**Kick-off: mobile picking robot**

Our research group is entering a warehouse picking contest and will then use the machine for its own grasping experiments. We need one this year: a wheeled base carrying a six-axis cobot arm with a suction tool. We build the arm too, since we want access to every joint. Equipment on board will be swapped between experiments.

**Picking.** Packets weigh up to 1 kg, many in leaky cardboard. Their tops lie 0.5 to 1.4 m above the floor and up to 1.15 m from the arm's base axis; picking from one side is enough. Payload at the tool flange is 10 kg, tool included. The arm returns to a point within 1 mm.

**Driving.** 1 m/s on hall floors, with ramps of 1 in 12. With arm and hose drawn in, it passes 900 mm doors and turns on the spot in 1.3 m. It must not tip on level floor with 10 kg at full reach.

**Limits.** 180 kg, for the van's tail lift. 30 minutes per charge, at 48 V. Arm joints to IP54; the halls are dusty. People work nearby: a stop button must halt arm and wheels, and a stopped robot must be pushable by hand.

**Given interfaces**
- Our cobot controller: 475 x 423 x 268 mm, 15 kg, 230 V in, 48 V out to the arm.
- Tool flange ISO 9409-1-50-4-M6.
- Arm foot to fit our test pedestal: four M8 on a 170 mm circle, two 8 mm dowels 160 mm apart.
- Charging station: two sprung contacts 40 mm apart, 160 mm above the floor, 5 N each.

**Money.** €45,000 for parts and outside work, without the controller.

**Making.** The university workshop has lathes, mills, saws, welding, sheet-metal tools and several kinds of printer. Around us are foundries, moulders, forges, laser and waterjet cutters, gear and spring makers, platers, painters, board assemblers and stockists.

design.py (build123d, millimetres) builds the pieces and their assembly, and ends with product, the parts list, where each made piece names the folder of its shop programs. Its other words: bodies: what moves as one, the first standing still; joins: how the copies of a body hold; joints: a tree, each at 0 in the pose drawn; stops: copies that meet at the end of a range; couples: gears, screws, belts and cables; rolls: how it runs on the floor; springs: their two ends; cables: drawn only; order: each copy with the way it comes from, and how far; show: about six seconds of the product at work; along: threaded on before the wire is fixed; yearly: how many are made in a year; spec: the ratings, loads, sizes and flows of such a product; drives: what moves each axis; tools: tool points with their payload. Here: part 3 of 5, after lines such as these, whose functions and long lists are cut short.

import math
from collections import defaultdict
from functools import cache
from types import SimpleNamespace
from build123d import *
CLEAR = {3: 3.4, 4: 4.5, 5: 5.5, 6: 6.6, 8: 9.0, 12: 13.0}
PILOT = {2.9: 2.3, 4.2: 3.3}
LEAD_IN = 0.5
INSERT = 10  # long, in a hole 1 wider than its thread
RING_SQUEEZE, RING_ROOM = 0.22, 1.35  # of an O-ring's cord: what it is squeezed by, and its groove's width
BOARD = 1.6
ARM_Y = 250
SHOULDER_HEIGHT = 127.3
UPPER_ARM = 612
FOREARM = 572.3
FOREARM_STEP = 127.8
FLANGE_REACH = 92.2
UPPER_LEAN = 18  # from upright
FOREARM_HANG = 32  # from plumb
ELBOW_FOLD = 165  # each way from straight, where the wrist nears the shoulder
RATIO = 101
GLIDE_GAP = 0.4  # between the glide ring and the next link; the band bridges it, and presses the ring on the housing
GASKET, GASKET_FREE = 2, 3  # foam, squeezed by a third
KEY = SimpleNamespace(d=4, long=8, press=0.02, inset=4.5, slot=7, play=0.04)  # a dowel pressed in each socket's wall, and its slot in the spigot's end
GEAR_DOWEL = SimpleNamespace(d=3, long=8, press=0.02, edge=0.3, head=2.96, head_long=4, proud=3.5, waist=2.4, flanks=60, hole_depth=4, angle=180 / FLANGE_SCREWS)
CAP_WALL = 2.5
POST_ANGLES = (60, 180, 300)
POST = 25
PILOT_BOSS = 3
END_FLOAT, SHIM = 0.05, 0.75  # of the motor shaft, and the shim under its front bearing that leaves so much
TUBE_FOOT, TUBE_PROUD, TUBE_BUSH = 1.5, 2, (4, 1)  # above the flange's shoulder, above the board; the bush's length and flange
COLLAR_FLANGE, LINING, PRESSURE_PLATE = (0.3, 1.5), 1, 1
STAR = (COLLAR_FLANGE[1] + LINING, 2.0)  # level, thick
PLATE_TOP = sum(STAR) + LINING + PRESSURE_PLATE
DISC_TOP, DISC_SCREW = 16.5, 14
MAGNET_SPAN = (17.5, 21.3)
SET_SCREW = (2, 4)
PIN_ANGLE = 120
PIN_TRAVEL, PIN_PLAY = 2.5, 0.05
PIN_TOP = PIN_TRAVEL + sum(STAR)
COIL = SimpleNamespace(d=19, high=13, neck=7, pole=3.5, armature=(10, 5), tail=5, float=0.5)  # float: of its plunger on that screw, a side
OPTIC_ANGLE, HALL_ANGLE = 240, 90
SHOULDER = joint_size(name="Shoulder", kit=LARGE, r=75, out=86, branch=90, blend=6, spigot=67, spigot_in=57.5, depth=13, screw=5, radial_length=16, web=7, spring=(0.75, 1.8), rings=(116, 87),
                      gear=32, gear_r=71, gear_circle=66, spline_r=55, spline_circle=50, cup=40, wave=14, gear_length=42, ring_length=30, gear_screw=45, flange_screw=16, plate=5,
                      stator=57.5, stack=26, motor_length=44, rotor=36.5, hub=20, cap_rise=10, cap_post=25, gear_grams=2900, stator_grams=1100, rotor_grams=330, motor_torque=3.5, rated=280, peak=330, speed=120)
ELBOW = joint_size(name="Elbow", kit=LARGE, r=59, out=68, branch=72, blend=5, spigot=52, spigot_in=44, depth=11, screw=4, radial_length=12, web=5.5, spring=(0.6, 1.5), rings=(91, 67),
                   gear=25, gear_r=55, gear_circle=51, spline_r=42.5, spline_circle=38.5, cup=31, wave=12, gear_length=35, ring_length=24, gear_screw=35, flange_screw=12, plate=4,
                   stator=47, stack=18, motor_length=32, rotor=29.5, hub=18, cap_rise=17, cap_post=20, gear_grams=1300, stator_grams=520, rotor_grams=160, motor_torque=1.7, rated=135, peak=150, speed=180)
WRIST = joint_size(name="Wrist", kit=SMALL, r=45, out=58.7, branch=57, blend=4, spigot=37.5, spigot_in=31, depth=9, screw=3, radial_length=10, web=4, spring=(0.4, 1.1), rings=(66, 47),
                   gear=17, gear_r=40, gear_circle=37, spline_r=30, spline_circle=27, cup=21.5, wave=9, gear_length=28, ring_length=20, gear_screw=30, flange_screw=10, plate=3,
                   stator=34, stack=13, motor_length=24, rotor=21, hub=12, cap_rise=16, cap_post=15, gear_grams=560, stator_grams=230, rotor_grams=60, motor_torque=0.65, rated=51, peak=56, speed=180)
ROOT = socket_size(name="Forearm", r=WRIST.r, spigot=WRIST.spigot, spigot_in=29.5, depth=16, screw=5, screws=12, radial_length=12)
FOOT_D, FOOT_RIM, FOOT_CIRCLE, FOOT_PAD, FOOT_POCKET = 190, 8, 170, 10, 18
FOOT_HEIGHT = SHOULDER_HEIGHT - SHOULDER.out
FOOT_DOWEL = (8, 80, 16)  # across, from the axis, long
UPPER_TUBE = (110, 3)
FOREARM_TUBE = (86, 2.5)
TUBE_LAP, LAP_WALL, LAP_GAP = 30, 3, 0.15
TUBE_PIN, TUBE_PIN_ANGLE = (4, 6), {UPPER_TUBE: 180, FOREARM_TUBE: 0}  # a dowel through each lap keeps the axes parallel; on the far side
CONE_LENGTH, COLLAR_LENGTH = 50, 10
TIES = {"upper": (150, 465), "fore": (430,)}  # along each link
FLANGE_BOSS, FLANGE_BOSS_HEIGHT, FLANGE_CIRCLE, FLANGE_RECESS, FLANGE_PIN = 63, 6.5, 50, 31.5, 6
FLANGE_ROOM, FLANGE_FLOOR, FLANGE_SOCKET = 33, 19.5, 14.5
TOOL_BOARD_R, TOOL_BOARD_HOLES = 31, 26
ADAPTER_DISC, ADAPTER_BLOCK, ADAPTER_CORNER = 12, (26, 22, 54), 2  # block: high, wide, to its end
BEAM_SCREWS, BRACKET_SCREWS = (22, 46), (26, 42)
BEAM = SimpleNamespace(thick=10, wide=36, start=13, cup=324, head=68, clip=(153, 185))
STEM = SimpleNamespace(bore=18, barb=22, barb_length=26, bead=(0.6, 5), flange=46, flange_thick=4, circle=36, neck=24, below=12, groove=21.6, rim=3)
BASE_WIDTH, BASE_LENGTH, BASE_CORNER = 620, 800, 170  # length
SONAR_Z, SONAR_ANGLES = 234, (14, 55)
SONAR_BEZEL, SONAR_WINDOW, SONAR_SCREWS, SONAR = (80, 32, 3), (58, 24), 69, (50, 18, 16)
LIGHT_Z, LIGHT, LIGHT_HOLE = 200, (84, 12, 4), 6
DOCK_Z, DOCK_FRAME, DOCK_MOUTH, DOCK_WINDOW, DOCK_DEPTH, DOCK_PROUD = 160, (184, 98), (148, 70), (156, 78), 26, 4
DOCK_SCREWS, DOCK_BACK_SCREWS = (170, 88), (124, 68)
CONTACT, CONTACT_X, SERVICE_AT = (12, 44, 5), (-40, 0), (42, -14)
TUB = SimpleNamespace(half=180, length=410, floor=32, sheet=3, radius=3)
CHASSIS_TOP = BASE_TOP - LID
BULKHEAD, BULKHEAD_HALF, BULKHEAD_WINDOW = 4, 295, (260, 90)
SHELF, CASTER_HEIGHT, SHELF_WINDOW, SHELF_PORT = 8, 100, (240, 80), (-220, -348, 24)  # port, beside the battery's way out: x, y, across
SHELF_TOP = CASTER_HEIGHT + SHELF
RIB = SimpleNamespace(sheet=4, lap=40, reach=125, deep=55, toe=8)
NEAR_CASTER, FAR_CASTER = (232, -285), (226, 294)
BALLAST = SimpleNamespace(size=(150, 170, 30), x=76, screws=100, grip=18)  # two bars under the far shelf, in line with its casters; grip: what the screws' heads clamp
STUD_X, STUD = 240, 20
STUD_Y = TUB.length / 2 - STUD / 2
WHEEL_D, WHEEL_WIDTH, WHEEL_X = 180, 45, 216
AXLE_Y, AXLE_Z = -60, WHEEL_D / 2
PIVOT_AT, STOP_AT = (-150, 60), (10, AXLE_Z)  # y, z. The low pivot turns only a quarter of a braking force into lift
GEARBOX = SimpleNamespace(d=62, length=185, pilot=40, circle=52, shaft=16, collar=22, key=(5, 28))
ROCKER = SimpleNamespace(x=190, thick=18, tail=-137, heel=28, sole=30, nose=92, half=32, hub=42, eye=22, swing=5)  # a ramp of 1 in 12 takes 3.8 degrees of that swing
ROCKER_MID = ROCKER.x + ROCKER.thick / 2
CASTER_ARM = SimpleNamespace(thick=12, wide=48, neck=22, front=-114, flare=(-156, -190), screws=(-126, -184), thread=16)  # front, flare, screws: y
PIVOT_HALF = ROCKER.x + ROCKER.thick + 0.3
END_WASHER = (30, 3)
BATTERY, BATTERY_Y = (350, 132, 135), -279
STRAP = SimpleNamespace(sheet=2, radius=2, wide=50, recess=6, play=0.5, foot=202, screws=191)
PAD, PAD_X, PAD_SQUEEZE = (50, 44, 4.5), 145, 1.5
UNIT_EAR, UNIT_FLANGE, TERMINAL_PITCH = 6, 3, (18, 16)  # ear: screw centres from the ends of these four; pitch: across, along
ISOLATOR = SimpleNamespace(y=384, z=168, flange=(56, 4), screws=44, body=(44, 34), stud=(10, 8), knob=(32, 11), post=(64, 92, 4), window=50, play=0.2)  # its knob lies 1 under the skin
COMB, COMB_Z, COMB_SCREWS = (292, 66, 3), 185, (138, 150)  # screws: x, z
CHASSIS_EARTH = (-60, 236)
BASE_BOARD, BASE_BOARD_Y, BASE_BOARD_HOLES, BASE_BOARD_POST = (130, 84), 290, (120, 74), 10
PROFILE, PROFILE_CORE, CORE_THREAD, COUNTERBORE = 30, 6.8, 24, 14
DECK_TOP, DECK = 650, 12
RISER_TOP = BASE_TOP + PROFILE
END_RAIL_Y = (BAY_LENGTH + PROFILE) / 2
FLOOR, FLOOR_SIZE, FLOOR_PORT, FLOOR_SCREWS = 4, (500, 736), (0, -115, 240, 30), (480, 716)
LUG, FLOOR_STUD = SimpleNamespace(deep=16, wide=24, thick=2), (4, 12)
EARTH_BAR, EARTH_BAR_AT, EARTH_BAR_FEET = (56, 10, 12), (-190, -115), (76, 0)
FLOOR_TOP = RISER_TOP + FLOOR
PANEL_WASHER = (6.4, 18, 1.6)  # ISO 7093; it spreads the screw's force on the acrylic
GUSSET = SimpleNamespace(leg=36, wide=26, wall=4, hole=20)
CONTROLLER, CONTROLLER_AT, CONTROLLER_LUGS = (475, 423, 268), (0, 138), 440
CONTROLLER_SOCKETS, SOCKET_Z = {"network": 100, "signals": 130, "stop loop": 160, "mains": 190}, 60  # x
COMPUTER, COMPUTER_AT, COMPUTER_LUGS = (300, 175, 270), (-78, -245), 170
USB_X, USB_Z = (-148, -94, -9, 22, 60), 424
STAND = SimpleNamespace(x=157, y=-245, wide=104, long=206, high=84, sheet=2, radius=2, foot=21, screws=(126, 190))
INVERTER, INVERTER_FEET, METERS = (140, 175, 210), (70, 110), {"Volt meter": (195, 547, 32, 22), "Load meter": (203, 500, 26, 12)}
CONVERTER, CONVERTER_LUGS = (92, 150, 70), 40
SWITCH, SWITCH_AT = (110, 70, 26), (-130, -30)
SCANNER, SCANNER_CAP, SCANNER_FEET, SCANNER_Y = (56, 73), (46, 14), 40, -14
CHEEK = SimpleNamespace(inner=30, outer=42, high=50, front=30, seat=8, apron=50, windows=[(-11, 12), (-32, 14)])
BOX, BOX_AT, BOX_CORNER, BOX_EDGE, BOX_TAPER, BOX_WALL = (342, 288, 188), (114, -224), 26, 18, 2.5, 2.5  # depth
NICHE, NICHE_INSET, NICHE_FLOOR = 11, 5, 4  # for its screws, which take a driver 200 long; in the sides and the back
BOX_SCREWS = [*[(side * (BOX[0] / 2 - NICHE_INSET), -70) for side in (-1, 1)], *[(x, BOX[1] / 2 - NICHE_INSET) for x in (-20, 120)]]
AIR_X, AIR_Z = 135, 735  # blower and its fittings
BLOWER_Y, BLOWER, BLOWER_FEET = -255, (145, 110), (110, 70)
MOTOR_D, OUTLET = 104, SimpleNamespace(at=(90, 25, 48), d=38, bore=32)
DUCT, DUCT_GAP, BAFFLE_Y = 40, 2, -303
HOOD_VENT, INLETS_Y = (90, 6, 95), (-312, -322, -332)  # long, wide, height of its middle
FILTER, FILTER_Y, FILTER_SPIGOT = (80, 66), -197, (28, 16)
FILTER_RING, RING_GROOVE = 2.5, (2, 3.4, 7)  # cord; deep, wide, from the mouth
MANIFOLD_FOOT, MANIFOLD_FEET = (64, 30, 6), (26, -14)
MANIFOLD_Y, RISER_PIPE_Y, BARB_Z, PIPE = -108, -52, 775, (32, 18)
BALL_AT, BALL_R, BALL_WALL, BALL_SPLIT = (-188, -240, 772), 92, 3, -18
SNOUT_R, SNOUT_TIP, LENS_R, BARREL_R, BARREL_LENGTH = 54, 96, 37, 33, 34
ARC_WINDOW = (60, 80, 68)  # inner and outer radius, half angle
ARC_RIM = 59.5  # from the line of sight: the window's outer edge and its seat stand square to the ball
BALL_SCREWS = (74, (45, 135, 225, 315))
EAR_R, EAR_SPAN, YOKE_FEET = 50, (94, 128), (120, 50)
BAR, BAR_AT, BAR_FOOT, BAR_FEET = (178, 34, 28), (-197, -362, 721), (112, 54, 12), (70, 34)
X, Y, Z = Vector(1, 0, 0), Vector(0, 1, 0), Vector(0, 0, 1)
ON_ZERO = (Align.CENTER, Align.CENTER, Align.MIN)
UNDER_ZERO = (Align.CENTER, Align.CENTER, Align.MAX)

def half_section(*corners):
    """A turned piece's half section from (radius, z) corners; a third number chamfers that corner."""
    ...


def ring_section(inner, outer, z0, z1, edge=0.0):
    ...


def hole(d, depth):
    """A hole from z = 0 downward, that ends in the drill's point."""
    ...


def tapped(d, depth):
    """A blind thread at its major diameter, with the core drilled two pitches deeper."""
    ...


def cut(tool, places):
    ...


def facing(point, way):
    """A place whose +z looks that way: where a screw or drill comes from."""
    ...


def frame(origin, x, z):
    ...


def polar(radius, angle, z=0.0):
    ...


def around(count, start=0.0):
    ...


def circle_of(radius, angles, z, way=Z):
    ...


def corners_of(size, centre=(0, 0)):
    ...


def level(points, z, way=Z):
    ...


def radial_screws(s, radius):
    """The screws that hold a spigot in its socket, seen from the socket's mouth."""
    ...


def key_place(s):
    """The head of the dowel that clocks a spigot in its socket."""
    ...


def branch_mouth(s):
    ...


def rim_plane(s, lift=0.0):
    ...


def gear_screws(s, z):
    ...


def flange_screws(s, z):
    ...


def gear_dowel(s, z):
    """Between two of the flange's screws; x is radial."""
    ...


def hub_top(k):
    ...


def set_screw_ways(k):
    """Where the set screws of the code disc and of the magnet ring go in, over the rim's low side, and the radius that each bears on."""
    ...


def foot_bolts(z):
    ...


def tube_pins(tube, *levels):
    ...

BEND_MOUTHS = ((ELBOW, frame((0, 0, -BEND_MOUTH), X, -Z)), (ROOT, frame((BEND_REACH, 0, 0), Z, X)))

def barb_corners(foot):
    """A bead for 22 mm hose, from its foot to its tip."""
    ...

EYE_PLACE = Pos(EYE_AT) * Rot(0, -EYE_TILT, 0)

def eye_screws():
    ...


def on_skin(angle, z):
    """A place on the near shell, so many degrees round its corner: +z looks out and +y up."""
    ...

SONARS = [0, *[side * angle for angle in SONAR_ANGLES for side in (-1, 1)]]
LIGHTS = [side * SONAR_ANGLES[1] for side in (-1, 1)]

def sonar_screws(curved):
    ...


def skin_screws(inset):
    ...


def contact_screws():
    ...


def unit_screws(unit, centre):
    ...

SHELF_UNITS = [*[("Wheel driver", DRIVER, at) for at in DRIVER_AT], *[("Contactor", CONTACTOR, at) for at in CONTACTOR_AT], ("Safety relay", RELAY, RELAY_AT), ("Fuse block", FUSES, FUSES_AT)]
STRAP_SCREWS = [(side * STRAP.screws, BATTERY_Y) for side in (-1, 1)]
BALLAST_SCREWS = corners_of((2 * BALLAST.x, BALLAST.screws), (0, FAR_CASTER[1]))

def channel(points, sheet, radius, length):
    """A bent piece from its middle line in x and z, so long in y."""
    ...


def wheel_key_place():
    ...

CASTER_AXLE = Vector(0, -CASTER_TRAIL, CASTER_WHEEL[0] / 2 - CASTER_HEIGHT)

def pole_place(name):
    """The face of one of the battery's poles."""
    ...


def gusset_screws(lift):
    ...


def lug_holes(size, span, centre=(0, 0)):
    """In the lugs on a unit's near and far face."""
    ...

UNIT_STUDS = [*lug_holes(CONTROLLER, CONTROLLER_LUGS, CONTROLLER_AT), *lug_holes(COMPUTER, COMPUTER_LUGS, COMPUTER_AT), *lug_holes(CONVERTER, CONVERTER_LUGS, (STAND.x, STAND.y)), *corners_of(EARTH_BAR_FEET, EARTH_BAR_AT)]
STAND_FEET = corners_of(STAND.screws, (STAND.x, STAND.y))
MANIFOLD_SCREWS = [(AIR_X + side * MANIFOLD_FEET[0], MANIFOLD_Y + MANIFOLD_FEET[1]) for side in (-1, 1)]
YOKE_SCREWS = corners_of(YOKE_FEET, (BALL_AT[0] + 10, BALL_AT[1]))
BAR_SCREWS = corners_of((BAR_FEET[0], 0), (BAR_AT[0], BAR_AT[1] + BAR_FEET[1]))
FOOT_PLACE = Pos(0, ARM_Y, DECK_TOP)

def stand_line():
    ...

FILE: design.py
def make_inverter_stand():
    with BuildPart() as stand:
        add(channel(stand_line(), STAND.sheet, STAND.radius, STAND.long))
        cut(hole(CLEAR[4], STAND.sheet), level(corners_of(STAND.screws), STAND.sheet))
        cut(hole(CLEAR[4], STAND.sheet), level(corners_of(INVERTER_FEET), STAND.high))
    return stand.part


def case(size, louvres, lugs=None):
    """A bought unit's case, with louvres in the near face (x, z, columns, rows), and lugs so far apart."""
    with BuildPart() as unit:
        Box(*size, align=ON_ZERO)
        fillet(unit.edges().filter_by(Axis.Y), 4)
        if lugs:
            with Locations(lug_holes(size, lugs)):
                Box(LUG.wide, LUG.deep, LUG.thick, align=ON_ZERO)
                Hole(CLEAR[4] / 2)
        with BuildSketch(Plane.XZ.offset(size[1] / 2)):
            with Locations(louvres[:2]), GridLocations(34, 9, *louvres[2:]):
                Rectangle(30, 4)
        extrude(amount=-2, mode=Mode.SUBTRACT)
    return unit.part


def make_controller():
    with BuildPart() as controller:
        add(case(CONTROLLER, (-110, 180, 3, 6), CONTROLLER_LUGS))
        with Locations([(x, -CONTROLLER[1] / 2, SOCKET_Z) for x in CONTROLLER_SOCKETS.values()]):
            Cylinder(9, 16, rotation=(90, 0, 0))
        with Locations((0, ARM_Y - CONTROLLER_AT[1], CONTROLLER[2])):
            Cylinder(16, 18, align=ON_ZERO)
    return controller.part


def make_computer():
    with BuildPart() as computer:
        add(case(COMPUTER, (60, 50, 4, 6), COMPUTER_LUGS))
        with BuildSketch(Plane.XZ.offset(COMPUTER[1] / 2)):
            with Locations((-35, 195)):
                with PolarLocations(34, 10):
                    SlotOverall(32, 7)
            with Locations([(x - COMPUTER_AT[0], USB_Z - FLOOR_TOP) for x in USB_X]):
                Rectangle(5, 12)
        extrude(amount=-8, mode=Mode.SUBTRACT)
    return computer.part


def make_usb_plug():
    with BuildPart() as plug:
        with BuildSketch():
            RectangleRounded(20, 28, 5)
        extrude(amount=22, taper=6)
        Box(5.02, 12.02, 8, align=UNDER_ZERO)
    return plug.part


def make_inverter():
    with BuildPart() as inverter:
        add(case(INVERTER, (-36, 110, 1, 14)))
        cut(hole(4, 10), level(corners_of(INVERTER_FEET), 0, -Z))
    return inverter.part


def make_meter(wide, high):
    with BuildPart() as meter:
        with BuildSketch():
            RectangleRounded(wide, high, 2)
        extrude(amount=4)
    return meter.part


def make_converter():
    with BuildPart() as converter:
        add(case(CONVERTER, (0, 22, 2, 2), CONVERTER_LUGS))
        with Locations((0, 0, CONVERTER[2])), GridLocations(10, 0, 8, 1):
            Box(6, CONVERTER[1], 24, align=UNDER_ZERO, mode=Mode.SUBTRACT)
    return converter.part


def make_network_switch():
    with BuildPart() as switch:
        Box(*SWITCH, align=ON_ZERO)
        with Locations((0, -SWITCH[1] / 2, SWITCH[2] / 2)), GridLocations(18, 0, 5, 1):
            Box(12, 6, 10, mode=Mode.SUBTRACT)
    return switch.part


def make_scanner_bracket():
    """z = 0 lies on the end rail, and the apron hangs before it."""
    c, face = CHEEK, -PROFILE / 2 - 0.3
    with BuildPart() as bracket:
        with BuildSketch(Plane.YZ):
            Polygon((face - 10, -c.apron), (face, -c.apron), (face, 0), (PROFILE / 2, 0), (PROFILE / 2, c.high), (-PROFILE / 2, c.high), (-c.front - 14, c.seat), (-c.front - 14, 0), (face - 10, 0), align=None)
        extrude(amount=c.outer, both=True)
        with Locations((0, 0, c.seat)):
            Box(2 * c.inner, 4 * PROFILE, c.high, align=ON_ZERO, mode=Mode.SUBTRACT)
        with BuildSketch(Plane.XZ):
            for z, high in c.windows:
                with Locations((0, z)):
                    RectangleRounded(2 * c.inner, high, 3)
        extrude(amount=c.front, mode=Mode.SUBTRACT)
        cut(hole(CLEAR[3], c.seat), level(scanner_screws(), c.seat))
        cut(Solid.make_cylinder(3.2, 4), level(scanner_screws(), 0))
        cut(hole(6 + 1, c.outer - c.inner), [facing((side * c.outer, 0, GUSSET.hole), X * side) for side in (-1, 1)])
    return bracket.part


def scanner_screws():
    return corners_of((SCANNER_FEET, 0), (0, 4))


def make_scanner():
    wide, high = SCANNER
    with BuildPart() as scanner:
        with BuildSketch():
            with Locations((0, SCANNER_Y)):
                RectangleRounded(wide, wide, 5)
        extrude(amount=46)
        with Locations((0, SCANNER_Y, 46)):
            Cone(wide / 2 - 2, SCANNER_CAP[0] / 2, high - 46, align=ON_ZERO)
        cut(hole(3, 7), level(scanner_screws(), 0, -Z))
    return scanner.part


def make_scanner_cap():
    with BuildPart() as cap:
        Cylinder(SCANNER_CAP[0] / 2 + 1, SCANNER_CAP[1], align=ON_ZERO)
        fillet(cap.edges().sort_by(Axis.Z)[-1], 5)
    return cap.part


def make_button_body():
    """For a 22 mm hole; z = 0 is the panel's face."""
    with BuildPart() as body:
        revolve(half_section((0, -46), (9.5, -46), (9.5, -22), (11, -22), (11, 0), (15, 0), (15, 10, 1), (7, 10), (7, 2), (0, 2)), Axis.Z)
    return body.part


def make_mushroom():
    with BuildPart() as knob:
        revolve(half_section((0, 6), (7, 6), (7, 18), (20, 18, 1), (20, 26), (14, 31), (0, 32)), Axis.Z)
    return knob.part


def make_button_cap(key=False):
    """A flat button, or a lock with its key."""
    with BuildPart() as cap:
        revolve(ring_section(0, 7, 6, 12, 0.5), Axis.Z)
        if key:
            with BuildSketch(Plane.XZ):
                with Locations((0, 18)):
                    RectangleRounded(20, 13, 4)
            extrude(amount=1.2, both=True)
    return cap.part

# ================================================================ Deck
def box_body(wall):
    with BuildPart() as body:
        with BuildSketch():
            RectangleRounded(BOX[0] - 2 * wall, BOX[1] - 2 * wall, BOX_CORNER + 6 - wall)
        extrude(amount=BOX[2] - wall, taper=BOX_TAPER)
        fillet(body.edges().group_by(Axis.Z)[-1], BOX_EDGE - wall)
    return body.part


def make_white_box():
    """The blower's hood. A duct leads the exhaust out, and a baffle makes the motor's fan draw in by the side slots and blow out by the back. All these are"""
    (long, wide, height), axis = HOOD_VENT, Vector(AIR_X - BOX_AT[0], BLOWER_Y - BOX_AT[1], AIR_Z - DECK_TOP)
    duct = facing(axis + Vector(OUTLET.at) + X * DUCT_GAP, X)
    with BuildPart() as baffle:
        with Locations((0, BAFFLE_Y - BOX_AT[1], 0)):
            Box(BOX[0], BOX_WALL, BOX[2], align=ON_ZERO)
        with BuildSketch(Plane.XZ):
            SlotCenterPoint((axis.X, 0), (axis.X, axis.Z), MOTOR_D + 2)
        extrude(amount=BOX[1], mode=Mode.SUBTRACT)
    with BuildPart() as box:
        add(box_body(0))
        add(box_body(BOX_WALL), mode=Mode.SUBTRACT)
        posts = [Pos(x, y) * Solid.make_cylinder(NICHE / 2 + BOX_WALL, BOX[2]) for x, y in BOX_SCREWS]
        for inside in (*posts, baffle.part, duct * Solid.make_cylinder(DUCT / 2 + BOX_WALL, BOX[0] / 2)):
            add(inside & box_body(0.5))
        cut(Solid.make_cylinder(DUCT / 2, BOX[0] / 2), [duct])
        cut(Solid.make_cylinder(NICHE / 2, BOX[2]), level(BOX_SCREWS, NICHE_FLOOR))
        cut(hole(CLEAR[4], NICHE_FLOOR), level(BOX_SCREWS, NICHE_FLOOR))
        with BuildSketch(Plane.XZ.offset(-BOX[1] / 2)):
            with Locations((axis.X, 0)):
                SlotOverall(2 * axis.Z + PIPE[0] + 4, PIPE[0] + 4, rotation=90)
            with Locations((-85, height)), GridLocations(14, 0, 7, 1):
                SlotOverall(long, wide, rotation=90)
        extrude(amount=12, mode=Mode.SUBTRACT)
        with BuildSketch(Plane.YZ):
            with Locations([(y - BOX_AT[1], height) for y in INLETS_Y]):
                SlotOverall(long, wide, rotation=90)
        extrude(amount=BOX[0], both=True, mode=Mode.SUBTRACT)
    return box.part


def make_blower():
    """Its axis lies along y, the inlet toward +y; the motor's cooling air goes in at the other end."""
    (d, long), motor, foot = BLOWER, MOTOR_D / 2, DECK_TOP - AIR_Z
    with BuildPart() as blower:
        add(Rot(-90, 0, 0) * Solid.revolve(half_section((0, -long / 2), (motor, -long / 2, 5), (motor, -5), (d / 2, -5, 6), (d / 2, long / 2, 10), (19, long / 2), (19, long / 2 + 18, 1), (16, long / 2 + 18), (16, 5), (0, 5)), 360, Axis.Z))
        with Locations((0, 0, foot)):
            Box(BLOWER_FEET[0] + 16, BLOWER_FEET[1] + 16, 10, align=ON_ZERO)
            Box(60, BLOWER_FEET[1], 40, align=ON_ZERO)
        with Locations((0, BAFFLE_Y - BLOWER_Y, foot)):
            Box(MOTOR_D - 1, BOX_WALL, -foot, align=ON_ZERO)
        with BuildSketch(Plane.YZ.offset(OUTLET.at[0])):
            with Locations(OUTLET.at[1:]):
                Circle(OUTLET.d / 2)
        extrude(amount=-70)
        cut(hole(OUTLET.bore, 50), [facing(OUTLET.at, X)])
        with Locations((0, OUTLET.at[1], 0)):
            Cylinder(d / 2 - 8, 24, rotation=(90, 0, 0), mode=Mode.SUBTRACT)
        cut(hole(4, 8), level(corners_of(BLOWER_FEET), foot, -Z))
    return blower.part


def make_filter():
    (d, long), socket, r, tip = FILTER, 18.98, FILTER_SPIGOT[0] / 2, FILTER[1] + FILTER_SPIGOT[1]
    with BuildPart() as can:
        revolve(half_section((socket, 0), (d / 2, 0, 4), (d / 2, long, 8), (r, long), (r, tip, 1), (r - 3, tip), (r - 3, long - 4), (d / 2 - 3, long - 8), (d / 2 - 3, 20), (socket, 16)), Axis.Z)
    return can.part


def make_manifold():
    """From the filter to the hose's barb, with ports for the vent valve and the vacuum sensor."""
    mouth, bend, top = FILTER_Y + FILTER[1] + 1 - MANIFOLD_Y, RISER_PIPE_Y - MANIFOLD_Y, BARB_Z - AIR_Z
    with BuildPart() as manifold:
        with Locations((0, mouth, 0)):
            Box(40, 38, 40, align=(Align.CENTER, Align.MIN, Align.CENTER))
        with Locations((0, 0, DECK_TOP - AIR_Z)):
            with Locations((0, MANIFOLD_FEET[1] / 2)):
                Box(*MANIFOLD_FOOT, align=ON_ZERO)
            Box(20, 10, AIR_Z - DECK_TOP, align=ON_ZERO)
        with BuildLine(Plane.YZ) as way:
            FilletPolyline((mouth, 0), (bend, 0), (bend, top), radius=22)
        for d, mode in zip(PIPE, (Mode.ADD, Mode.SUBTRACT)):
            with BuildSketch(Plane.XZ.offset(-mouth)):
                Circle(d / 2)
            sweep(path=way.wire(), mode=mode)
        add(Pos(0, bend, 0) * Solid.revolve(half_section((PIPE[1] / 2, top), *barb_corners(top), (PIPE[1] / 2, top + STEM.barb_length)), 360, Axis.Z))
        r, (deep, wide, inset) = FILTER_SPIGOT[0] / 2, RING_GROOVE
        cut(Solid.make_cylinder(r + 0.3, FILTER_SPIGOT[1]), [facing((0, mouth, 0), Y)])
        cut(Solid.make_cylinder(r + deep, wide), [facing((0, mouth + inset - wide / 2, 0), Y)])
        cut(hole(8 + 1, 14), [facing((side * 20, 6, 0), X * side) for side in (-1, 1)])
        cut(hole(CLEAR[4], MANIFOLD_FOOT[2]), level([(x - AIR_X, y - MANIFOLD_Y) for x, y in MANIFOLD_SCREWS], DECK_TOP - AIR_Z, -Z))
    return manifold.part


def make_air_fitting(d, long):
    """A valve or sensor on an M8 nipple."""
    with BuildPart() as fitting:
        revolve(half_section((2, -8), (4, -8, LEAD_IN), (4, 0), (d / 2, 0, 1), (d / 2, long, 2), (0, long), (0, 6), (2, 6)), Axis.Z)
    return fitting.part


BALL_PLACE = frame(BALL_AT, X, -Y)


def arc_prism(margin):
    inner, outer, half = ARC_WINDOW
    with BuildPart() as prism:
        with BuildSketch():
            with BuildLine(mode=Mode.PRIVATE) as middle:
                CenterArc((0, 0), (inner + outer) / 2, 90 - half, 2 * half)
            SlotArc(middle.edge(), outer - inner + 2 * margin)
        extrude(amount=BALL_R)
        foot, rim = margin / math.cos(math.radians(ARC_RIM)), polar(2 * BALL_R, 90 - ARC_RIM)
        revolve(half_section((foot, 0), (foot + rim.X, 0), (foot + rim.X, rim.Y)).rotate(Axis.Z, -90), Axis.Z, mode=Mode.SUBTRACT)
    return prism.part


def ball(radius):
    return Solid.make_sphere(radius).rotate(Axis.Z, -90)


def ball_screws(z, way):
    return circle_of(*BALL_SCREWS, z, way)


def make_ball_front():
    """The round unit's front shell; +z is its line of sight and +y is up."""
    with BuildPart() as shell:
        add(ball(BALL_R))
        with Locations((0, 0, 60)):
            Cylinder(SNOUT_R, SNOUT_TIP - 60, align=ON_ZERO, rotation=(0, 0, -90))
        fillet(shell.edges().filter_by(GeomType.CIRCLE).sort_by(Axis.Z)[-1], 12)
        add(ball(BALL_R - BALL_WALL), mode=Mode.SUBTRACT)
        with Locations((0, 0, 60)):
            Cylinder(SNOUT_R - 8, SNOUT_TIP - 72, align=ON_ZERO, mode=Mode.SUBTRACT)
        for side in (-1, 1):
            add(facing(X * side * (EAR_SPAN[0] - 16), X * side) * Solid.make_cylinder(13, 16))
        for place in ball_screws(BALL_SPLIT, Z):
            add(place * Solid.make_cylinder(5.5, 90) & ball(BALL_R - 1))
        split(bisect_by=Plane.XY.offset(BALL_SPLIT))
        add(arc_prism(0.2) - ball(BALL_R - 1.5), mode=Mode.SUBTRACT)
        cut(Solid.make_cylinder(BARREL_R + 0.1, 60), [Pos(0, 0, 60)])
        cut(hole(PILOT[4.2], 14), ball_screws(BALL_SPLIT, -Z))
        cut(hole(6 + 1, 16), [facing(X * side * EAR_SPAN[0], X * side) for side in (-1, 1)])
    return shell.part


def make_ball_back():
    with BuildPart() as shell:
        add(ball(BALL_R))
        add(ball(BALL_R - BALL_WALL), mode=Mode.SUBTRACT)
        for place in ball_screws(BALL_SPLIT, -Z):
            add(place * Solid.make_cylinder(7, 90) & ball(BALL_R - 1))
        split(bisect_by=Plane.XY.offset(BALL_SPLIT), keep=Keep.BOTTOM)
        cut(Solid.make_cylinder(4.7, 90), ball_screws(BALL_SPLIT - 4, -Z))
        cut(hole(CLEAR[4], 4), ball_screws(BALL_SPLIT - 4, -Z))
        cut(hole(16, 8), [facing(Z * -BALL_R, -Z)])
    return shell.part


def make_arc_window():
    with BuildPart() as pane:
        add(arc_prism(0) & ball(BALL_R + 0.5))
        add(ball(BALL_R - 1.5), mode=Mode.SUBTRACT)
    return pane.part


def make_lens_barrel():
    back = -BARREL_LENGTH
    with BuildPart() as barrel:
        revolve(half_section((15, back, LEAD_IN), (BARREL_R, back, 1), (BARREL_R, 0), (LENS_R, 0), (LENS_R, 5, 1.5), (30, 5), (25.1, -2), (25.1, -10), (22, -10), (15, back + 12)), Axis.Z)
        cut(tapped(3, 7), circle_of(24, around(2), back, -Z))
    return barrel.part


def make_camera_module():
    with BuildPart() as camera:
        with BuildSketch():
            SlotOverall(58, 34)
        extrude(amount=-3)
        Box(38, 34, 42, align=UNDER_ZERO)
        Cylinder(14.9, 14, align=ON_ZERO)
        with Locations((-24, 0), (24, 0)):
            Hole(CLEAR[3] / 2)
    return camera.part


def make_yoke():
    """Two dished ears on a foot; its origin is the round unit's centre, with z up."""
    inner, outer = EAR_SPAN
    foot = DECK_TOP - BALL_AT[2]
    with BuildPart() as yoke:
        with BuildSketch(Plane.XY.offset(foot)):
            RectangleRounded(2 * inner - 10, YOKE_FEET[1] + 24, 10)
        extrude(amount=16)
        for side in (-1, 1):
            with BuildSketch(Plane.XZ):
                Polygon([(side * x, z) for x, z in ((inner - 26, foot + 2), (inner - 6, foot + 2), (inner + 16, foot + 52), (inner + 16, -30), (inner + 2, -30), (inner + 2, foot + 56))][::side], align=None)
            extrude(amount=24, both=True)
            ear = half_section((0, 0), (13, 0), (13, outer - inner - 4), (EAR_R - 14, outer - inner - 4), (EAR_R - 4, outer - inner - 14), (EAR_R - 4, 0), (EAR_R, 0), (EAR_R, outer - inner - 12), (EAR_R - 4, outer - inner - 4),
                               (EAR_R - 12, outer - inner), (0, outer - inner))
            add(facing(X * side * inner, X * side) * Solid.revolve(ear, 360, Axis.Z))
            cut(Solid.make_cylinder(6.5, outer), [facing(X * side * (inner + 8), X * side)])
            cut(hole(CLEAR[6], 8), [facing(X * side * (inner + 8), X * side)])
        cut(hole(4 + 1, INSERT + 2), level([(x - BALL_AT[0], y - BALL_AT[1]) for x, y in YOKE_SCREWS], foot, -Z))
    return yoke.part


def make_depth_sensor():
    """A bar on its own foot; its origin lies on the deck, under the bar."""
    high = BAR_AT[2] - DECK_TOP
    with BuildPart() as sensor:
        with BuildSketch(Plane.XZ):
            with Locations((0, high)):
                RectangleRounded(BAR[0], BAR[2], 6)
        extrude(amount=BAR[1] / 2, both=True)
        with BuildSketch():
            with Locations((0, BAR_FOOT[1] / 2 - 8)):
                RectangleRounded(*BAR_FOOT[:2], 12)
        extrude(amount=BAR_FOOT[2], taper=20)
        with Locations((0, 8, 0)):
            Box(32, 18, high, align=ON_ZERO)
        cut(hole(13, 0.5), [facing((x, -BAR[1] / 2, high), -Y) for x in (-52, -8, 22)])
        cut(hole(4, 9), level([(x - BAR_AT[0], y - BAR_AT[1]) for x, y in BAR_SCREWS], 0, -Z))
    return sensor.part


# ================================================================ Putting it together
PLACES, BODIES = defaultdict(list), defaultdict(list, frame=[])
JOINS, JOINTS, COUPLES, DRIVES, STOPS, SPRINGS, CABLES = [], [], [], [], [], [], []


def xyz(vector):
    return [round(value, 4) for value in Vector(vector)]


def spot(place, x=0.0, y=0.0, z=0.0):
    return (place * Pos(x, y, z)).position


def axis_of(place):
    return Plane(place).z_dir


def put(piece, place, body="frame", **joins):
    """Places a copy on a body, joined as named (glue="Housing-1"), and gives its name."""
    PLACES[piece].append(place)
    copy = f"{piece}-{len(PLACES[piece])}"
    BODIES[body].append(copy)
    JOINS.extend([copy, other, kind] for kind, others in joins.items() for other in ([others] if isinstance(others, str) else others))
    return copy


def step(copies, way=Z, travel=60):
    return [{"put": [copies] if isinstance(copies, str) else list(copies), "from": xyz(way), "travel": travel}]


def group(name, steps, way=Z, travel=60):
    return [{"group": name, "steps": steps}, *step("@" + name, way, travel)]


def fasten(piece, places, body="frame", travel=60, then=None):
    """Screws, each from its own +z, after a move from the side if there is one; those that come the same way share a step."""
    ways = defaultdict(list)
    for place in places:
        ways[tuple(xyz(axis_of(place)))].append(put(piece, place, body))
    if then:
        return [{"put": copies, "path": [xyz(Vector(way) * travel), xyz(then)]} for way, copies in ways.items()]
    return [one for way, copies in ways.items() for one in step(copies, way, travel)]


def fasten_lugs(places):
    return fasten("Washer M4", places) + fasten("Button screw M4x8", [place * Pos(0, 0, 0.8) for place in places])


def set_inserts(d, places, piece):
    return [one for place in places for one in step(put(f"Insert M{d}", place, press=piece), axis_of(place), 15)]


def hinge(name, on, moves, at, axis, **more):
    JOINTS.append({"name": name, "type": "hinge", "on": on, "moves": moves, "at": xyz(at), "axis": xyz(axis), **more})


def copies(piece, shape):
    return [place * shape for place in PLACES[piece]]


# ---------------------------------------------------------------- Arm
UPPER_WAY, FORE_WAY = Z.rotate(Axis.Y, UPPER_LEAN), (-Z).rotate(Axis.Y, -FOREARM_HANG)
J1 = frame((0, ARM_Y, DECK_TOP + SHOULDER_HEIGHT), -Y, Z)
J2 = frame(J1.position - Y * (SHOULDER.branch + SHOULDER.out), UPPER_WAY, -Y)
J3 = frame(J2.position + UPPER_WAY * UPPER_ARM, -UPPER_WAY, -Y)
BEND = frame(J3.position + Y * FOREARM_STEP, FORE_WAY, Y)
J4 = frame(BEND.position + FORE_WAY * FOREARM, -FORE_WAY, Y)
J5 = frame(J4.position - Y * (WRIST.out + WRIST.branch), Y, Z)
J6 = frame(J5.position - Z * (WRIST.out + WRIST.branch), Z, -X)
FLANGE_MOUTH = frame(J6.position + X * WRIST.out, Z, -X)
TOOL = frame(J6.position + X * FLANGE_REACH, Z, X)
FOLD = 180 - UPPER_LEAN - FOREARM_HANG
FULL_TURNS = [-360, 360]

# name: size, place, the housing's link, the output's link, the socket that takes the output, whether the housing is the moving side, range
AXES = {
    "base": (SHOULDER, J1, "shoulder link", "frame", FOOT_PLACE * Pos(0, 0, FOOT_HEIGHT), True, FULL_TURNS),
    "shoulder": (SHOULDER, J2, "upper arm", "shoulder link", J1 * branch_mouth(SHOULDER), True, FULL_TURNS),
    "elbow": (ELBOW, J3, "upper arm", "forearm", BEND * BEND_MOUTHS[0][1], False, [FOLD - ELBOW_FOLD, FOLD + ELBOW_FOLD]),
    "wrist 1": (WRIST, J4, "forearm", "wrist 1 link", J5 * branch_mouth(WRIST), False, FULL_TURNS),
    "wrist 2": (WRIST, J5, "wrist 1 link", "wrist 2 link", J6 * branch_mouth(WRIST), False, FULL_TURNS),
    "wrist 3": (WRIST, J6, "wrist 2 link", "tool", FLANGE_MOUTH, False, FULL_TURNS),
}


def optic_size(k):
    return (k.disc - k.magnet - 2, 9, POST - DISC_TOP - 1)


HALL_SIZE = (4, 6, POST - MAGNET_SPAN[1] - 0.7)


def head_spots(k):
    """Under the board: the motor encoder's head, the output encoder's head, and the brake's solenoid."""
    return [(k.disc - optic_size(k)[0] / 2, OPTIC_ANGLE), (k.magnet - 2, HALL_ANGLE), (k.pin, PIN_ANGLE)]


def fit_key(s, mouth, piece, link):
    head = mouth * key_place(s)
    return step(put("Dowel 4x8", head * Pos(0, 0, -KEY.long), link, press=piece), axis_of(head), 15)


def build_joint(name):
    """One joint, from the bare housing to its cap."""
    s, at, link, out_link, mouth, housing_moves, span = AXES[name]
    k, size, up = s.kit, s.name, axis_of(at)
    rotor_body, star_body, pin_body, out_at = name + " rotor", name + " star", name + " brake", mouth * Pos(0, 0, s.out)
    on = lambda z: at * Pos(0, 0, z)
    under_board = [at * Rot(0, 0, angle) * Pos(radius, 0, s.deck + POST) for radius, angle in head_spots(k)]
    pin_place = at * Pos(polar(k.pin, PIN_ANGLE, s.deck))

    housing = put(f"{size} housing", at, link)
    stator = put(f"{size} stator", on(s.motor_mid), link, glue=housing)
    shaft = put(f"{size} motor shaft", at, rotor_body)
    rotor = put(f"{size} rotor", on(s.motor_mid), rotor_body, glue=shaft)
    front, rear = [[put(f"Bearing {k.bearing} inner ring", on(z), rotor_body, press=shaft), put(f"Bearing {k.bearing} outer ring", on(z), link)] for z in (s.shoulder - k.width, s.ceiling)]
    JOINS.append([rear[1], housing, "press"])
    plate = put(f"{size} front plate", at, link)
    shim = put(f"{k.name} bearing shim", on(s.shoulder - k.width - END_FLOAT - SHIM), link)
    seal = put(f"{k.name} shaft seal", on(s.shoulder - k.width - k.seal[1] - 1), link, press=plate)
    gear = [put(f"{size} gear ring", at, link), put(f"{size} gear output", out_at, out_link), put(f"{size} wave generator", at, rotor_body, press=shaft)]
    sunk = (0.5 - RING_SQUEEZE) * k.cord
    rings = [put(f"{size} back O-ring", on(s.gear_back - sunk), link), put(f"{size} face O-ring", on(s.gear_face + sunk), out_link)]
    flange = put(f"{size} output flange", mouth, out_link)
    dowel = put("Dowel 3x8", mouth * gear_dowel(s, s.web + GEAR_DOWEL.proud), out_link, press=flange)
    nose_seal = put(f"{k.name} nose seal", on(s.gear_face + PILOT_BOSS), out_link, press=flange)
    tube = put(f"{size} cable tube", mouth * Pos(0, 0, TUBE_FOOT), out_link, press=flange)
    liners = [put(f"{k.name} cable bush", place, out_link, press=tube) for place in (mouth, on(s.board_top + TUBE_PROUD) * Rot(180, 0, 0))]
    collar = put(f"{k.name} brake collar", on(s.deck), rotor_body, press=shaft)
    star = put(f"{k.name} brake star", on(s.deck + STAR[0]), star_body)
    pressure = put(f"{k.name} pressure plate", on(s.deck + PLATE_TOP - PRESSURE_PLATE), rotor_body)
    linings = [put(f"{k.name} brake lining", on(s.deck + z), rotor_body, glue=back) for z, back in ((COLLAR_FLANGE[1], collar), (sum(STAR), pressure))]
    cone = put(f"{size} disc spring", on(s.deck + hub_top(k)) * Rot(180, 0, 0), rotor_body)
    nut = put(f"{k.name} brake nut", on(s.deck + hub_top(k)), rotor_body)
    hubs = [(put(f"{k.name} {piece}", on(s.deck), body), body) for piece, body in (("code disc", rotor_body), ("magnet ring", out_link))]
    plunger = put("Solenoid plunger", pin_place, pin_body)
    pin = put("Brake pin", pin_place, pin_body)
    spring = put("Brake spring", pin_place * Pos(0, 0, PIN_TOP), link)
    board = put(f"{k.name} drive board", on(s.deck + POST), link)
    guide = put(f"{k.name} tube bush", on(s.board_top), link, glue=board)
    heads = [put(piece, place, link, solder=board) for piece, place in zip((f"{k.name} optical head", "Magnetic head", "Brake solenoid"), under_board)]
    cap = put(f"{size} cap", at, link)
    gasket = put(f"{size} cap gasket", at * rim_plane(s, GASKET - GASKET_FREE).location, link, glue=cap)
    posts = lambda z: [at * place for place in circle_of(k.posts, POST_ANGLES, z)]

    steps = step(housing) + fit_key(s, at * branch_mouth(s), housing, link) + step(stator, -up, 120)
    steps += group(name + " shaft", step(shaft) + step(rotor, up, 80) + step(front, -up) + step(rear, up), -up, 150)
    steps += group(name + " front plate", step(plate) + step(seal, -up, 20) + step(shim, up, 20), -up, 80)
    steps += group(name + " gear", step(gear) + step(rings[0], up, 10) + step(rings[1], -up, 10), -up, 70)
    steps += fasten(f"Cap screw M{s.screw}x{s.gear_screw}", [at * place for place in gear_screws(s, s.gear_back - s.ring_length)], link, 80)
    steps += group(name + " collar", step(collar) + step(linings[0], up, 20), up, 80) + step(star, up, 80)
    steps += group(name + " pressure plate", step(pressure) + step(linings[1], -up, 20), up, 80) + step(cone, up, 80) + step(nut, up, 80)
    steps += group(name + " output", step(flange) + step(dowel, up, 20) + step(tube, up, 20) + step(nose_seal, up, 160) + step(liners[0], -up, 20), -up, 170)
    steps += fasten(f"Cap screw M{s.screw}x{s.flange_screw}", [mouth * place for place in flange_screws(s, 0)], out_link, 40)
    for (hub, body), (way, radius) in zip(hubs, set_screw_ways(k)):
        steps += step(hub, up, 80) + fasten("Set screw M2x4", [on(s.deck) * facing((-radius - SET_SCREW[1], 0, way.position.Z), -X)], body, 10)
    steps += fasten(f"Standoff M3x{POST}", posts(s.deck), link, 80)
    fitted = step(board) + step(guide, up, 20) + step([*heads, plunger], -up, 20) + step(spring, -up, 20) + step(pin, -up, 20)
    steps += group(name + " board", fitted + fasten("Release screw", [pin_place * Pos(0, 0, PIN_TOP)], pin_body, 40), up, 70) + step(liners[1], up, 20)
    steps += fasten(f"Standoff M3x{s.cap_post}", posts(s.board_top), link)
    steps += group(name + " cap", step(cap) + step(gasket, -up, 20), up, 80)
    steps += fasten("Button screw M3x8", posts(s.board_top + s.cap_post + CAP_WALL), link, 30)
    steps += step(put(f"{size} glide ring", mouth * Pos(0, 0, GLIDE_GAP), out_link), -up, 30)

    parent, child = (out_link, link) if housing_moves else (link, out_link)
    hinge(name, parent, child, spot(at, z=s.gear_back - s.ring_length / 2), up, range=span)
    hinge(rotor_body, link, rotor_body, spot(at, z=s.motor_mid), up)
    COUPLES.append({"follows": rotor_body, "drive": name, "ratio": -RATIO if housing_moves else RATIO, "between": [gear[2], gear[0] if housing_moves else gear[1]], "unit": True})
    DRIVES.append({"joint": name, "by": [stator, rotor], "rated": s.rated, "peak": s.peak, "speed": s.speed, "brake": True})
    hinge(star_body, rotor_body, star_body, spot(at, z=s.deck + STAR[0] + STAR[1] / 2), up, holds_by=[linings[1], star])
    JOINTS.append({"name": pin_body, "type": "slide", "on": link, "moves": pin_body, "at": xyz(pin_place.position), "axis": xyz(-up), "range": [0, PIN_TRAVEL]})
    STOPS.extend([{"joint": pin_body, "at": 0, "between": [plunger, heads[2]]}, {"joint": pin_body, "at": PIN_TRAVEL, "between": [pin, housing]}])
    SPRINGS.append({"copy": spring, "from": [link, xyz(spot(pin_place, z=POST - COIL.high))], "to": [pin_body, xyz(spot(pin_place, z=PIN_TOP))]})
    DRIVES.append({"joint": pin_body, "by": [heads[2], plunger], "rated": 2, "peak": 4, "speed": 150})
    return steps


def close_socket(s, mouth, link):
    """The radial screws, and the band that is stretched over their heads."""
    steps = fasten(f"Sunk screw M{s.screw}x{s.radial_length}", [mouth * place for place in radial_screws(s, s.band_seat - 0.3)], link, s.radial_length + 5)
    return steps + [{"put": [put(f"{s.name} band", mouth * Pos(0, 0, -s.depth), link)], "in_place": "opened"}]  # a closed ring, stretched over the joint


def close_output(name):
    s, _, _, out_link, mouth, _, _ = AXES[name]
    return close_socket(s, mouth, out_link)


def build_tube(link, piece, size, near, far):
    """A tube with its two ends, which are pinned before the adhesive sets: (piece, mouth, length) each."""
    tube = put(piece, near[1] * Pos(0, 0, near[2]), link)
    steps = step(tube)
    for name, mouth, length in (near, far):
        end, head = put(name, mouth, link, glue=tube), mouth * tube_pins(size, length + TUBE_LAP / 2)[0]
        steps += step(end, -axis_of(mouth)) + step(put("Dowel 4x6", head * Pos(0, 0, -TUBE_PIN[1]), link, press=end), axis_of(head), 15)
    return steps


UPPER_SIDE, FORE_SIDE = UPPER_WAY.cross(Y), Y.cross(FORE_WAY)


def build_arm():
    foot = put("Arm foot", FOOT_PLACE)
    dowels = [put("Dowel 8x16", FOOT_PLACE * place, press="Deck-1") for place in circle_of(FOOT_DOWEL[1], around(2), -FOOT_DOWEL[2] / 2)]
    steps = step(dowels) + step(foot) + fit_key(SHOULDER, AXES["base"][4], foot, "frame") + fasten("Cap screw M8x22", [FOOT_PLACE * place for place in foot_bolts(FOOT_PAD)])
    steps += group("shoulder link", build_joint("base") + group("shoulder joint", build_joint("shoulder"), -Y) + close_output("shoulder")) + close_output("base")

    low, high = J2 * branch_mouth(SHOULDER), J3 * branch_mouth(ELBOW)
    steps += group("upper tube", build_tube("upper arm", "Upper tube", UPPER_TUBE, ("Shoulder tube end", low, CONE_LENGTH), ("Elbow tube end", high, COLLAR_LENGTH)), UPPER_WAY)
    steps += close_socket(SHOULDER, low, "upper arm")
    steps += group("elbow joint", build_joint("elbow"), UPPER_WAY) + close_socket(ELBOW, high, "upper arm")
    bend = put("Forearm elbow", BEND, "forearm")
    steps += group("forearm elbow", step(bend) + [one for s, mouth in BEND_MOUTHS for one in fit_key(s, BEND * mouth, bend, "forearm")], Y) + close_output("elbow")

    high, low = BEND * BEND_MOUTHS[1][1], J4 * branch_mouth(WRIST)
    steps += group("forearm tube", build_tube("forearm", "Forearm tube", FOREARM_TUBE, ("Forearm tube end", high, COLLAR_LENGTH), ("Wrist tube end", low, COLLAR_LENGTH)), FORE_WAY)
    steps += close_socket(ROOT, high, "forearm")
    steps += group("wrist 1 joint", build_joint("wrist 1"), FORE_WAY) + close_socket(WRIST, low, "forearm")
    steps += group("wrist 2 joint", build_joint("wrist 2"), -Y) + close_output("wrist 1")
    steps += group("wrist 3 joint", build_joint("wrist 3"), -Z, 30) + close_output("wrist 2")

    flange = step(put("Tool flange", FLANGE_MOUTH, "tool")) + step(put("Tool board", FLANGE_MOUTH * Pos(0, 0, -FLANGE_FLOOR), "tool"), -X)
    flange += fit_key(WRIST, FLANGE_MOUTH, "Tool flange-1", "tool")
    flange += fasten("Button screw M3x6", [FLANGE_MOUTH * place for place in circle_of(TOOL_BOARD_HOLES, around(2, 90), BOARD - FLANGE_FLOOR)], "tool")
    flange += fasten("Tool socket", [FLANGE_MOUTH * facing((WRIST.r - 0.5, 0, -FLANGE_SOCKET), X)], "tool")
    steps += group("tool flange", flange, X) + close_output("wrist 3")

    ties = [put("Upper cable tie", frame(J2.position + UPPER_WAY * along, UPPER_SIDE, UPPER_WAY), "upper arm", tie="Upper tube-1") for along in TIES["upper"]]
    ties += [put("Forearm cable tie", frame(BEND.position + FORE_WAY * along, FORE_SIDE, FORE_WAY), "forearm", tie="Forearm tube-1") for along in TIES["fore"]]
    return steps + [{"put": ties, "in_place": "tied"}]


BEAM_PLACE = TOOL * frame((-ADAPTER_BLOCK[0] / 2 - BEAM.thick, 0, 0), Z, X)
STEM_PLACE = BEAM_PLACE * Pos(BEAM.cup, 0, BEAM.thick)


def fit_cuff(place, body, barb):
    cuff = put("Hose cuff", place, body, press=barb)
    return step(cuff, Z, 40) + step(put("Worm clip", place * Pos(0, 0, 5), body, clamp=cuff), Z, 40)


def build_tool():
    half = ADAPTER_BLOCK[0] / 2
    adapter = put("Tool adapter", TOOL, "tool")
    steps = step(put("Dowel 6x12", TOOL * Pos(FLANGE_CIRCLE / 2, 0, -7), "tool", press="Tool flange-1"), X) + step(adapter, X)
    steps += fasten("Cap screw M6x12", [TOOL * place for place in circle_of(FLANGE_CIRCLE / 2, around(4, 45), ADAPTER_DISC - 6.5)], "tool")

    stem = put("Suction stem", STEM_PLACE, "tool")
    beam = step(put("Tool beam", BEAM_PLACE, "tool")) + step(stem) + fasten("Cap screw M4x12", [STEM_PLACE * place for place in circle_of(STEM.circle / 2, around(3), STEM.flange_thick)], "tool")
    beam += step(put("Suction cup", STEM_PLACE * Pos(0, 0, -BEAM.thick - 0.5), "tool", press=stem), -Z) + step(put("Hose clip", TOOL, "tool"))
    beam += fasten("Button screw M4x12", [TOOL * facing((4 - half, 0, z), X) for z in BEAM.clip], "tool", 14)
    beam += fit_cuff(STEM_PLACE * Pos(0, 0, STEM.flange_thick + 5), "tool", stem)
    steps += group("beam", beam, -Z) + fasten("Button screw M6x20", [TOOL * facing((-half - BEAM.thick, 0, z), -X) for z in BEAM_SCREWS], "tool")

    eye = step(put("Camera bracket", TOOL, "tool")) + step(put("Tool camera", TOOL * EYE_PLACE, "tool"), axis_of(TOOL * EYE_PLACE)) + fasten("Button screw M3x10", [TOOL * place for place in eye_screws()], "tool", 14)
    return steps + group("tool camera", eye) + fasten("Cap screw M4x10", [TOOL * facing((half + 5, 0, z), X) for z in BRACKET_SCREWS], "tool")


# ---------------------------------------------------------------- Base
ENDS = {"near": Rot(0, 0, 0), "far": Rot(0, 0, 180)}
SIDES = {"left": -1, "right": 1}
WHEELS = []
ISOLATOR_PLACE = frame((0, ISOLATOR.y, ISOLATOR.z), -X, Y)
BATTERY_PLACE = Pos(0, BATTERY_Y, SHELF_TOP)


def build_chassis():
    """MIG welded, then powder coated."""
    tub = put("Tub", Pos())
    steps = step(tub)
    for piece, wall, turn, way in (("Board shelf", "Bulkhead", ENDS["near"], Y), ("Battery shelf", "Battery bulkhead", ENDS["far"], -Y)):
        shelf = put(piece, Pos(), weld=tub)
        ribs = [put("Shelf rib", turn * frame((side * (TUB.half - TUB.sheet - RIB.sheet / 2) - RIB.sheet / 2, TUB.length / 2, CASTER_HEIGHT), Y, X), weld=[tub, shelf]) for side in SIDES.values()]
        bulkhead = put(wall, turn * frame((0, TUB.length / 2 + BULKHEAD, CASTER_HEIGHT + SHELF), X, -Y), weld=[tub, shelf])
        studs = [put("Chassis stud", turn * Pos(side * STUD_X, STUD_Y, CHASSIS_TOP), weld=bulkhead) for side in SIDES.values()]
        steps += step(shelf, way) + step(ribs, way) + step(bulkhead) + step(studs)
    steps += step(put("Switch post", ISOLATOR_PLACE * Pos(0, 0, -ISOLATOR.post[2]), weld="Board shelf-1"))
    steps += step(put("Pivot bar", facing((0, *PIVOT_AT), X), weld=tub), X, 2 * PIVOT_HALF + 10)
    for side in SIDES.values():
        steps += step(put("Stop pin", facing((side * TUB.half, *STOP_AT), X * side), weld=tub), X * side)
    return steps

def build_drive(name, side):
    out, rocker_body, wheel_body = X * side, name + " rocker", name + " wheel"
    along = lambda x, at=(AXLE_Y, AXLE_Z): frame((side * x, *at), Y, out)
    axle, arm_top = along(ROCKER.x), CASTER_HEIGHT + CASTER_ARM.thick

    rocker = put("Rocker", frame((side * ROCKER_MID - ROCKER.thick / 2, AXLE_Y, AXLE_Z), Y, X), rocker_body)
    motor = [put("Wheel gearmotor", axle, rocker_body), put("Wheel gearmotor shaft", axle, wheel_body)]
    steps = step(rocker) + step(put("Rocker bush", along(ROCKER.x, PIVOT_AT), rocker_body, press=rocker), -out) + step(motor, -out, 90)
    steps += fasten("Cap screw M5x25", [axle * place for place in circle_of(GEARBOX.circle / 2, around(4, 45), ROCKER.thick)], rocker_body)
    steps = group(rocker_body, steps, out, 220)
    steps += step(put("End washer", along(PIVOT_HALF, PIVOT_AT)), out) + fasten("Button screw M6x16", [along(PIVOT_HALF + END_WASHER[1], PIVOT_AT)])
    arm = put("Caster arm", frame((0, 0, CASTER_HEIGHT if side > 0 else arm_top), out, Z * side), rocker_body)
    steps += [{"put": [arm], "path": [xyz(Z * (SHELF + 2)), xyz(-Y * BASE_LENGTH / 2)]}]
    steps += fasten("Cap screw M8x25", level([(side * ROCKER_MID, y) for y in CASTER_ARM.screws], arm_top), rocker_body)
    wheel = put("Drive wheel", along(WHEEL_X), wheel_body)
    steps += step(put("Wheel key", axle * wheel_key_place(), wheel_body), Y, 12) + step(wheel, out)
    steps += step(put("End washer", along(WHEEL_X + WHEEL_WIDTH), wheel_body), out) + fasten("Button screw M6x16", [along(WHEEL_X + WHEEL_WIDTH + END_WASHER[1])], wheel_body)

    # The floor sets the rocker's angle, through its wheel and its caster
    hinge(rocker_body, "frame", rocker_body, (side * ROCKER_MID, *PIVOT_AT), X, range=[-ROCKER.swing, ROCKER.swing], holds_by="load")
    STOPS.extend({"joint": rocker_body, "at": way * ROCKER.swing, "between": [rocker, f"Stop pin-{1 + (side > 0)}"]} for way in (-1, 1))
    hinge(wheel_body, rocker_body, wheel_body, axle.position, -X)
    DRIVES.append({"joint": wheel_body, "by": motor, "rated": 15, "peak": 45, "speed": 720, "brake": True})
    WHEELS.append([wheel_body, wheel])
    return steps + build_caster(side, NEAR_CASTER, rocker_body, CASTER_ARM.thick) + build_caster(side, FAR_CASTER, "frame", SHELF)


def build_caster(side, centre, body, plate):
    number = len(PLACES["Caster stem"]) + 1
    at, swivel, wheel = Pos(side * centre[0], centre[1], CASTER_HEIGHT), f"caster {number} swivel", f"caster {number} wheel"
    parts = [put("Caster stem", at, body), put("Caster fork", at, swivel), put("Caster wheel", at * facing(CASTER_AXLE, X), wheel)]
    hinge(swivel, body, swivel, spot(at, z=-12), Z)
    hinge(wheel, swivel, wheel, at.position + CASTER_AXLE, -X)
    WHEELS.append([wheel, parts[2]])
    return step(parts, -Z) + fasten("Lock nut M12", [at * Pos(0, 0, plate)], body, 30)


def build_shell(end):
    turn = ENDS[end]
    shell = put("Dock shell" if end == "near" else "Front shell", turn)
    steps = step(shell)
    for angle in SONARS:
        at = turn * on_skin(angle, SONAR_Z)
        bezel = put("Corner sonar bezel" if angle else "Flat sonar bezel", at)
        steps += group(f"{end} sonar {angle}", step(bezel) + step(put("Sonar", at, glue=bezel), -axis_of(at), 30), axis_of(at), 30)
        steps += fasten("Tapping screw 2.9x9.5", [at * place * Pos(0, 0, SONAR_BEZEL[2]) for place in sonar_screws(angle)], travel=15)
    for at in (turn * on_skin(angle, LIGHT_Z) for angle in LIGHTS):
        steps += step(put("Light strip", at, glue=shell), axis_of(at), 20)
    if end == "near":
        at = on_skin(0, DOCK_Z)
        back = at * Pos(0, 0, -DOCK_DEPTH)
        inner = step(put("Dock plate", back * Pos(0, 0, -3))) + step([put("Dock contact", back * Pos(x, 0, 0)) for x in CONTACT_X], -Y) + fasten_lugs([back * place for place in level(contact_screws(), -3, -Z)])
        inner += step(put("Service socket", back * Pos(SERVICE_AT)), -Y) + fasten("Nut M12", [back * facing((*SERVICE_AT, -3), -Z)])
        dock = step(put("Dock frame", at)) + group("dock plate", inner, Y) + fasten("Tapping screw 2.9x9.5", [back * place for place in level(corners_of(DOCK_BACK_SCREWS), -3, -Z)])
        steps += group("dock", dock, -Y) + fasten("Tapping screw 2.9x9.5", [at * place for place in level(corners_of(DOCK_SCREWS), DOCK_PROUD)])
    return group(end + " shell", steps, axis_of(turn * on_skin(0, 0)), BASE_LENGTH / 2 + 20) + fasten("Button screw M4x10", [turn * place for place in skin_screws(0)])


BASE_BOARD_Z = SHELF_TOP + BASE_BOARD_POST


def build_base():
    steps = build_chassis()
    for name, side in SIDES.items():
        steps += build_drive(name, side)
    steps += step([put("Ballast", Pos(side * BALLAST.x, FAR_CASTER[1], CASTER_HEIGHT)) for side in SIDES.values()], -Z)
    steps += fasten("Cap screw M8x25", level(BALLAST_SCREWS, CASTER_HEIGHT - BALLAST.grip, -Z))
    strap = put("Battery strap", BATTERY_PLACE)
    pads = [put("Battery pad", BATTERY_PLACE * Pos(side * PAD_X, 0, BATTERY[2] - STRAP.recess - PAD_SQUEEZE), glue=strap) for side in SIDES.values()]
    battery = step(put("Battery", BATTERY_PLACE)) + fasten("Main fuse", [BATTERY_PLACE * pole_place("plus")])
    steps += group("battery", battery + group("strap", step(strap) + step(pads, -Z), Z, 150), -Y, 240)
    steps += fasten("Cap screw M5x10", level(STRAP_SCREWS, SHELF_TOP + STRAP.sheet), travel=12) + step(put("Shelf grommet", Pos(*SHELF_PORT[:2], SHELF_TOP)))

    comb_y = TUB.length / 2 + BULKHEAD + COMB[2]
    steps += step(put("Cable comb", frame((0, comb_y, 0), X, -Y)), Y) + fasten("Button screw M4x8", [facing((side * COMB_SCREWS[0], comb_y, COMB_SCREWS[1]), Y) for side in SIDES.values()])
    steps += fasten_lugs(level([CHASSIS_EARTH], SHELF_TOP))
    for piece, unit, centre in SHELF_UNITS:
        steps += step(put(piece, Pos(*centre, SHELF_TOP))) + fasten("Button screw M4x10", level(unit_screws(unit, centre), SHELF_TOP + UNIT_FLANGE))
    holes = corners_of(BASE_BOARD_HOLES, (0, BASE_BOARD_Y))
    steps += fasten(f"Standoff M3x{BASE_BOARD_POST}", level(holes, SHELF_TOP)) + step(put("Base board", Pos(0, BASE_BOARD_Y, BASE_BOARD_Z)))
    steps += fasten("Button screw M3x6", level(holes, BASE_BOARD_Z + BOARD))
    switch = [put("Main switch", ISOLATOR_PLACE), put("Main switch knob", ISOLATOR_PLACE * Pos(0, 0, ISOLATOR.flange[1]))]
    boots = [put("Terminal boot", ISOLATOR_PLACE * facing((side * ISOLATOR.stud[0], 0, -ISOLATOR.body[1]), -Z), press=switch[0]) for side in SIDES.values()]
    steps += step(switch, Y) + step(boots, -Y, 20)
    steps += fasten("Button screw M4x8", [ISOLATOR_PLACE * place for place in level(corners_of((ISOLATOR.screws, ISOLATOR.screws)), ISOLATOR.flange[1])])
    return steps + step(put("Top plate", Pos())) + build_shell("near") + build_shell("far")


# ---------------------------------------------------------------- Bay and deck
SCANNER_PLACE = Pos(0, -END_RAIL_Y, RISER_TOP + PROFILE)


def slot_nut(point, along, face):
    return put("Slot nut", frame(point, along, face))


def fit_gusset(place, way):
    return step(put("Gusset", place), way) + fasten("Button screw M6x12", [place * screw for screw in gusset_screws(GUSSET.wall)], travel=42, then=way * 100)


def fasten_panel(places):
    return fasten("Wide washer M6", places) + fasten("Button screw M6x14", [place * Pos(0, 0, PANEL_WASHER[2]) for place in places])


def build_floor():
    floor = put("Bay floor", Pos(0, 0, RISER_TOP))
    nuts = lambda points: fasten("Nut M4", level(points, FLOOR_TOP + LUG.thick), travel=12)
    steps = step(floor) + step([put("Clinch stud M4x12", place, press=floor) for place in level(UNIT_STUDS + STAND_FEET, RISER_TOP)], -Z, 20)
    steps += step(put("Port trim", Pos(*FLOOR_PORT[:2], FLOOR_TOP), glue=floor))
    for piece, centre in (("Arm controller", CONTROLLER_AT), ("Computer", COMPUTER_AT), ("Converter", (STAND.x, STAND.y)), ("Earth bar", EARTH_BAR_AT)):
        steps += step(put(piece, Pos(*centre, FLOOR_TOP)))
    steps += nuts(UNIT_STUDS)
    top = FLOOR_TOP + STAND.high
    inverter = [put("Inverter", Pos(STAND.x, STAND.y, top)), *[put(piece, frame((x, STAND.y - INVERTER[1] / 2, z), X, -Y)) for piece, (x, z, _, _) in METERS.items()]]
    stand = step(put("Inverter stand", Pos(STAND.x, STAND.y, FLOOR_TOP))) + step(inverter)
    stand += fasten("Button screw M4x10", level(corners_of(INVERTER_FEET, (STAND.x, STAND.y)), top - STAND.sheet, -Z))
    steps += group("inverter", stand, Z, 200) + nuts(STAND_FEET)
    steps += step([put("USB plug", frame((x, COMPUTER_AT[1] - COMPUTER[1] / 2, USB_Z), X, -Y), press="Computer-1") for x in USB_X], -Y)  # held by the sockets' springs
    return steps + step(put("Network switch", Pos(*SWITCH_AT, FLOOR_TOP + CONTROLLER[2]), glue="Arm controller-1"))


def fit_button(piece, place, panel):
    return step([put(piece, place), put(piece + " head", place)], axis_of(place)) + fasten("Nut M22", [place * facing(Z * -panel, -Z)])
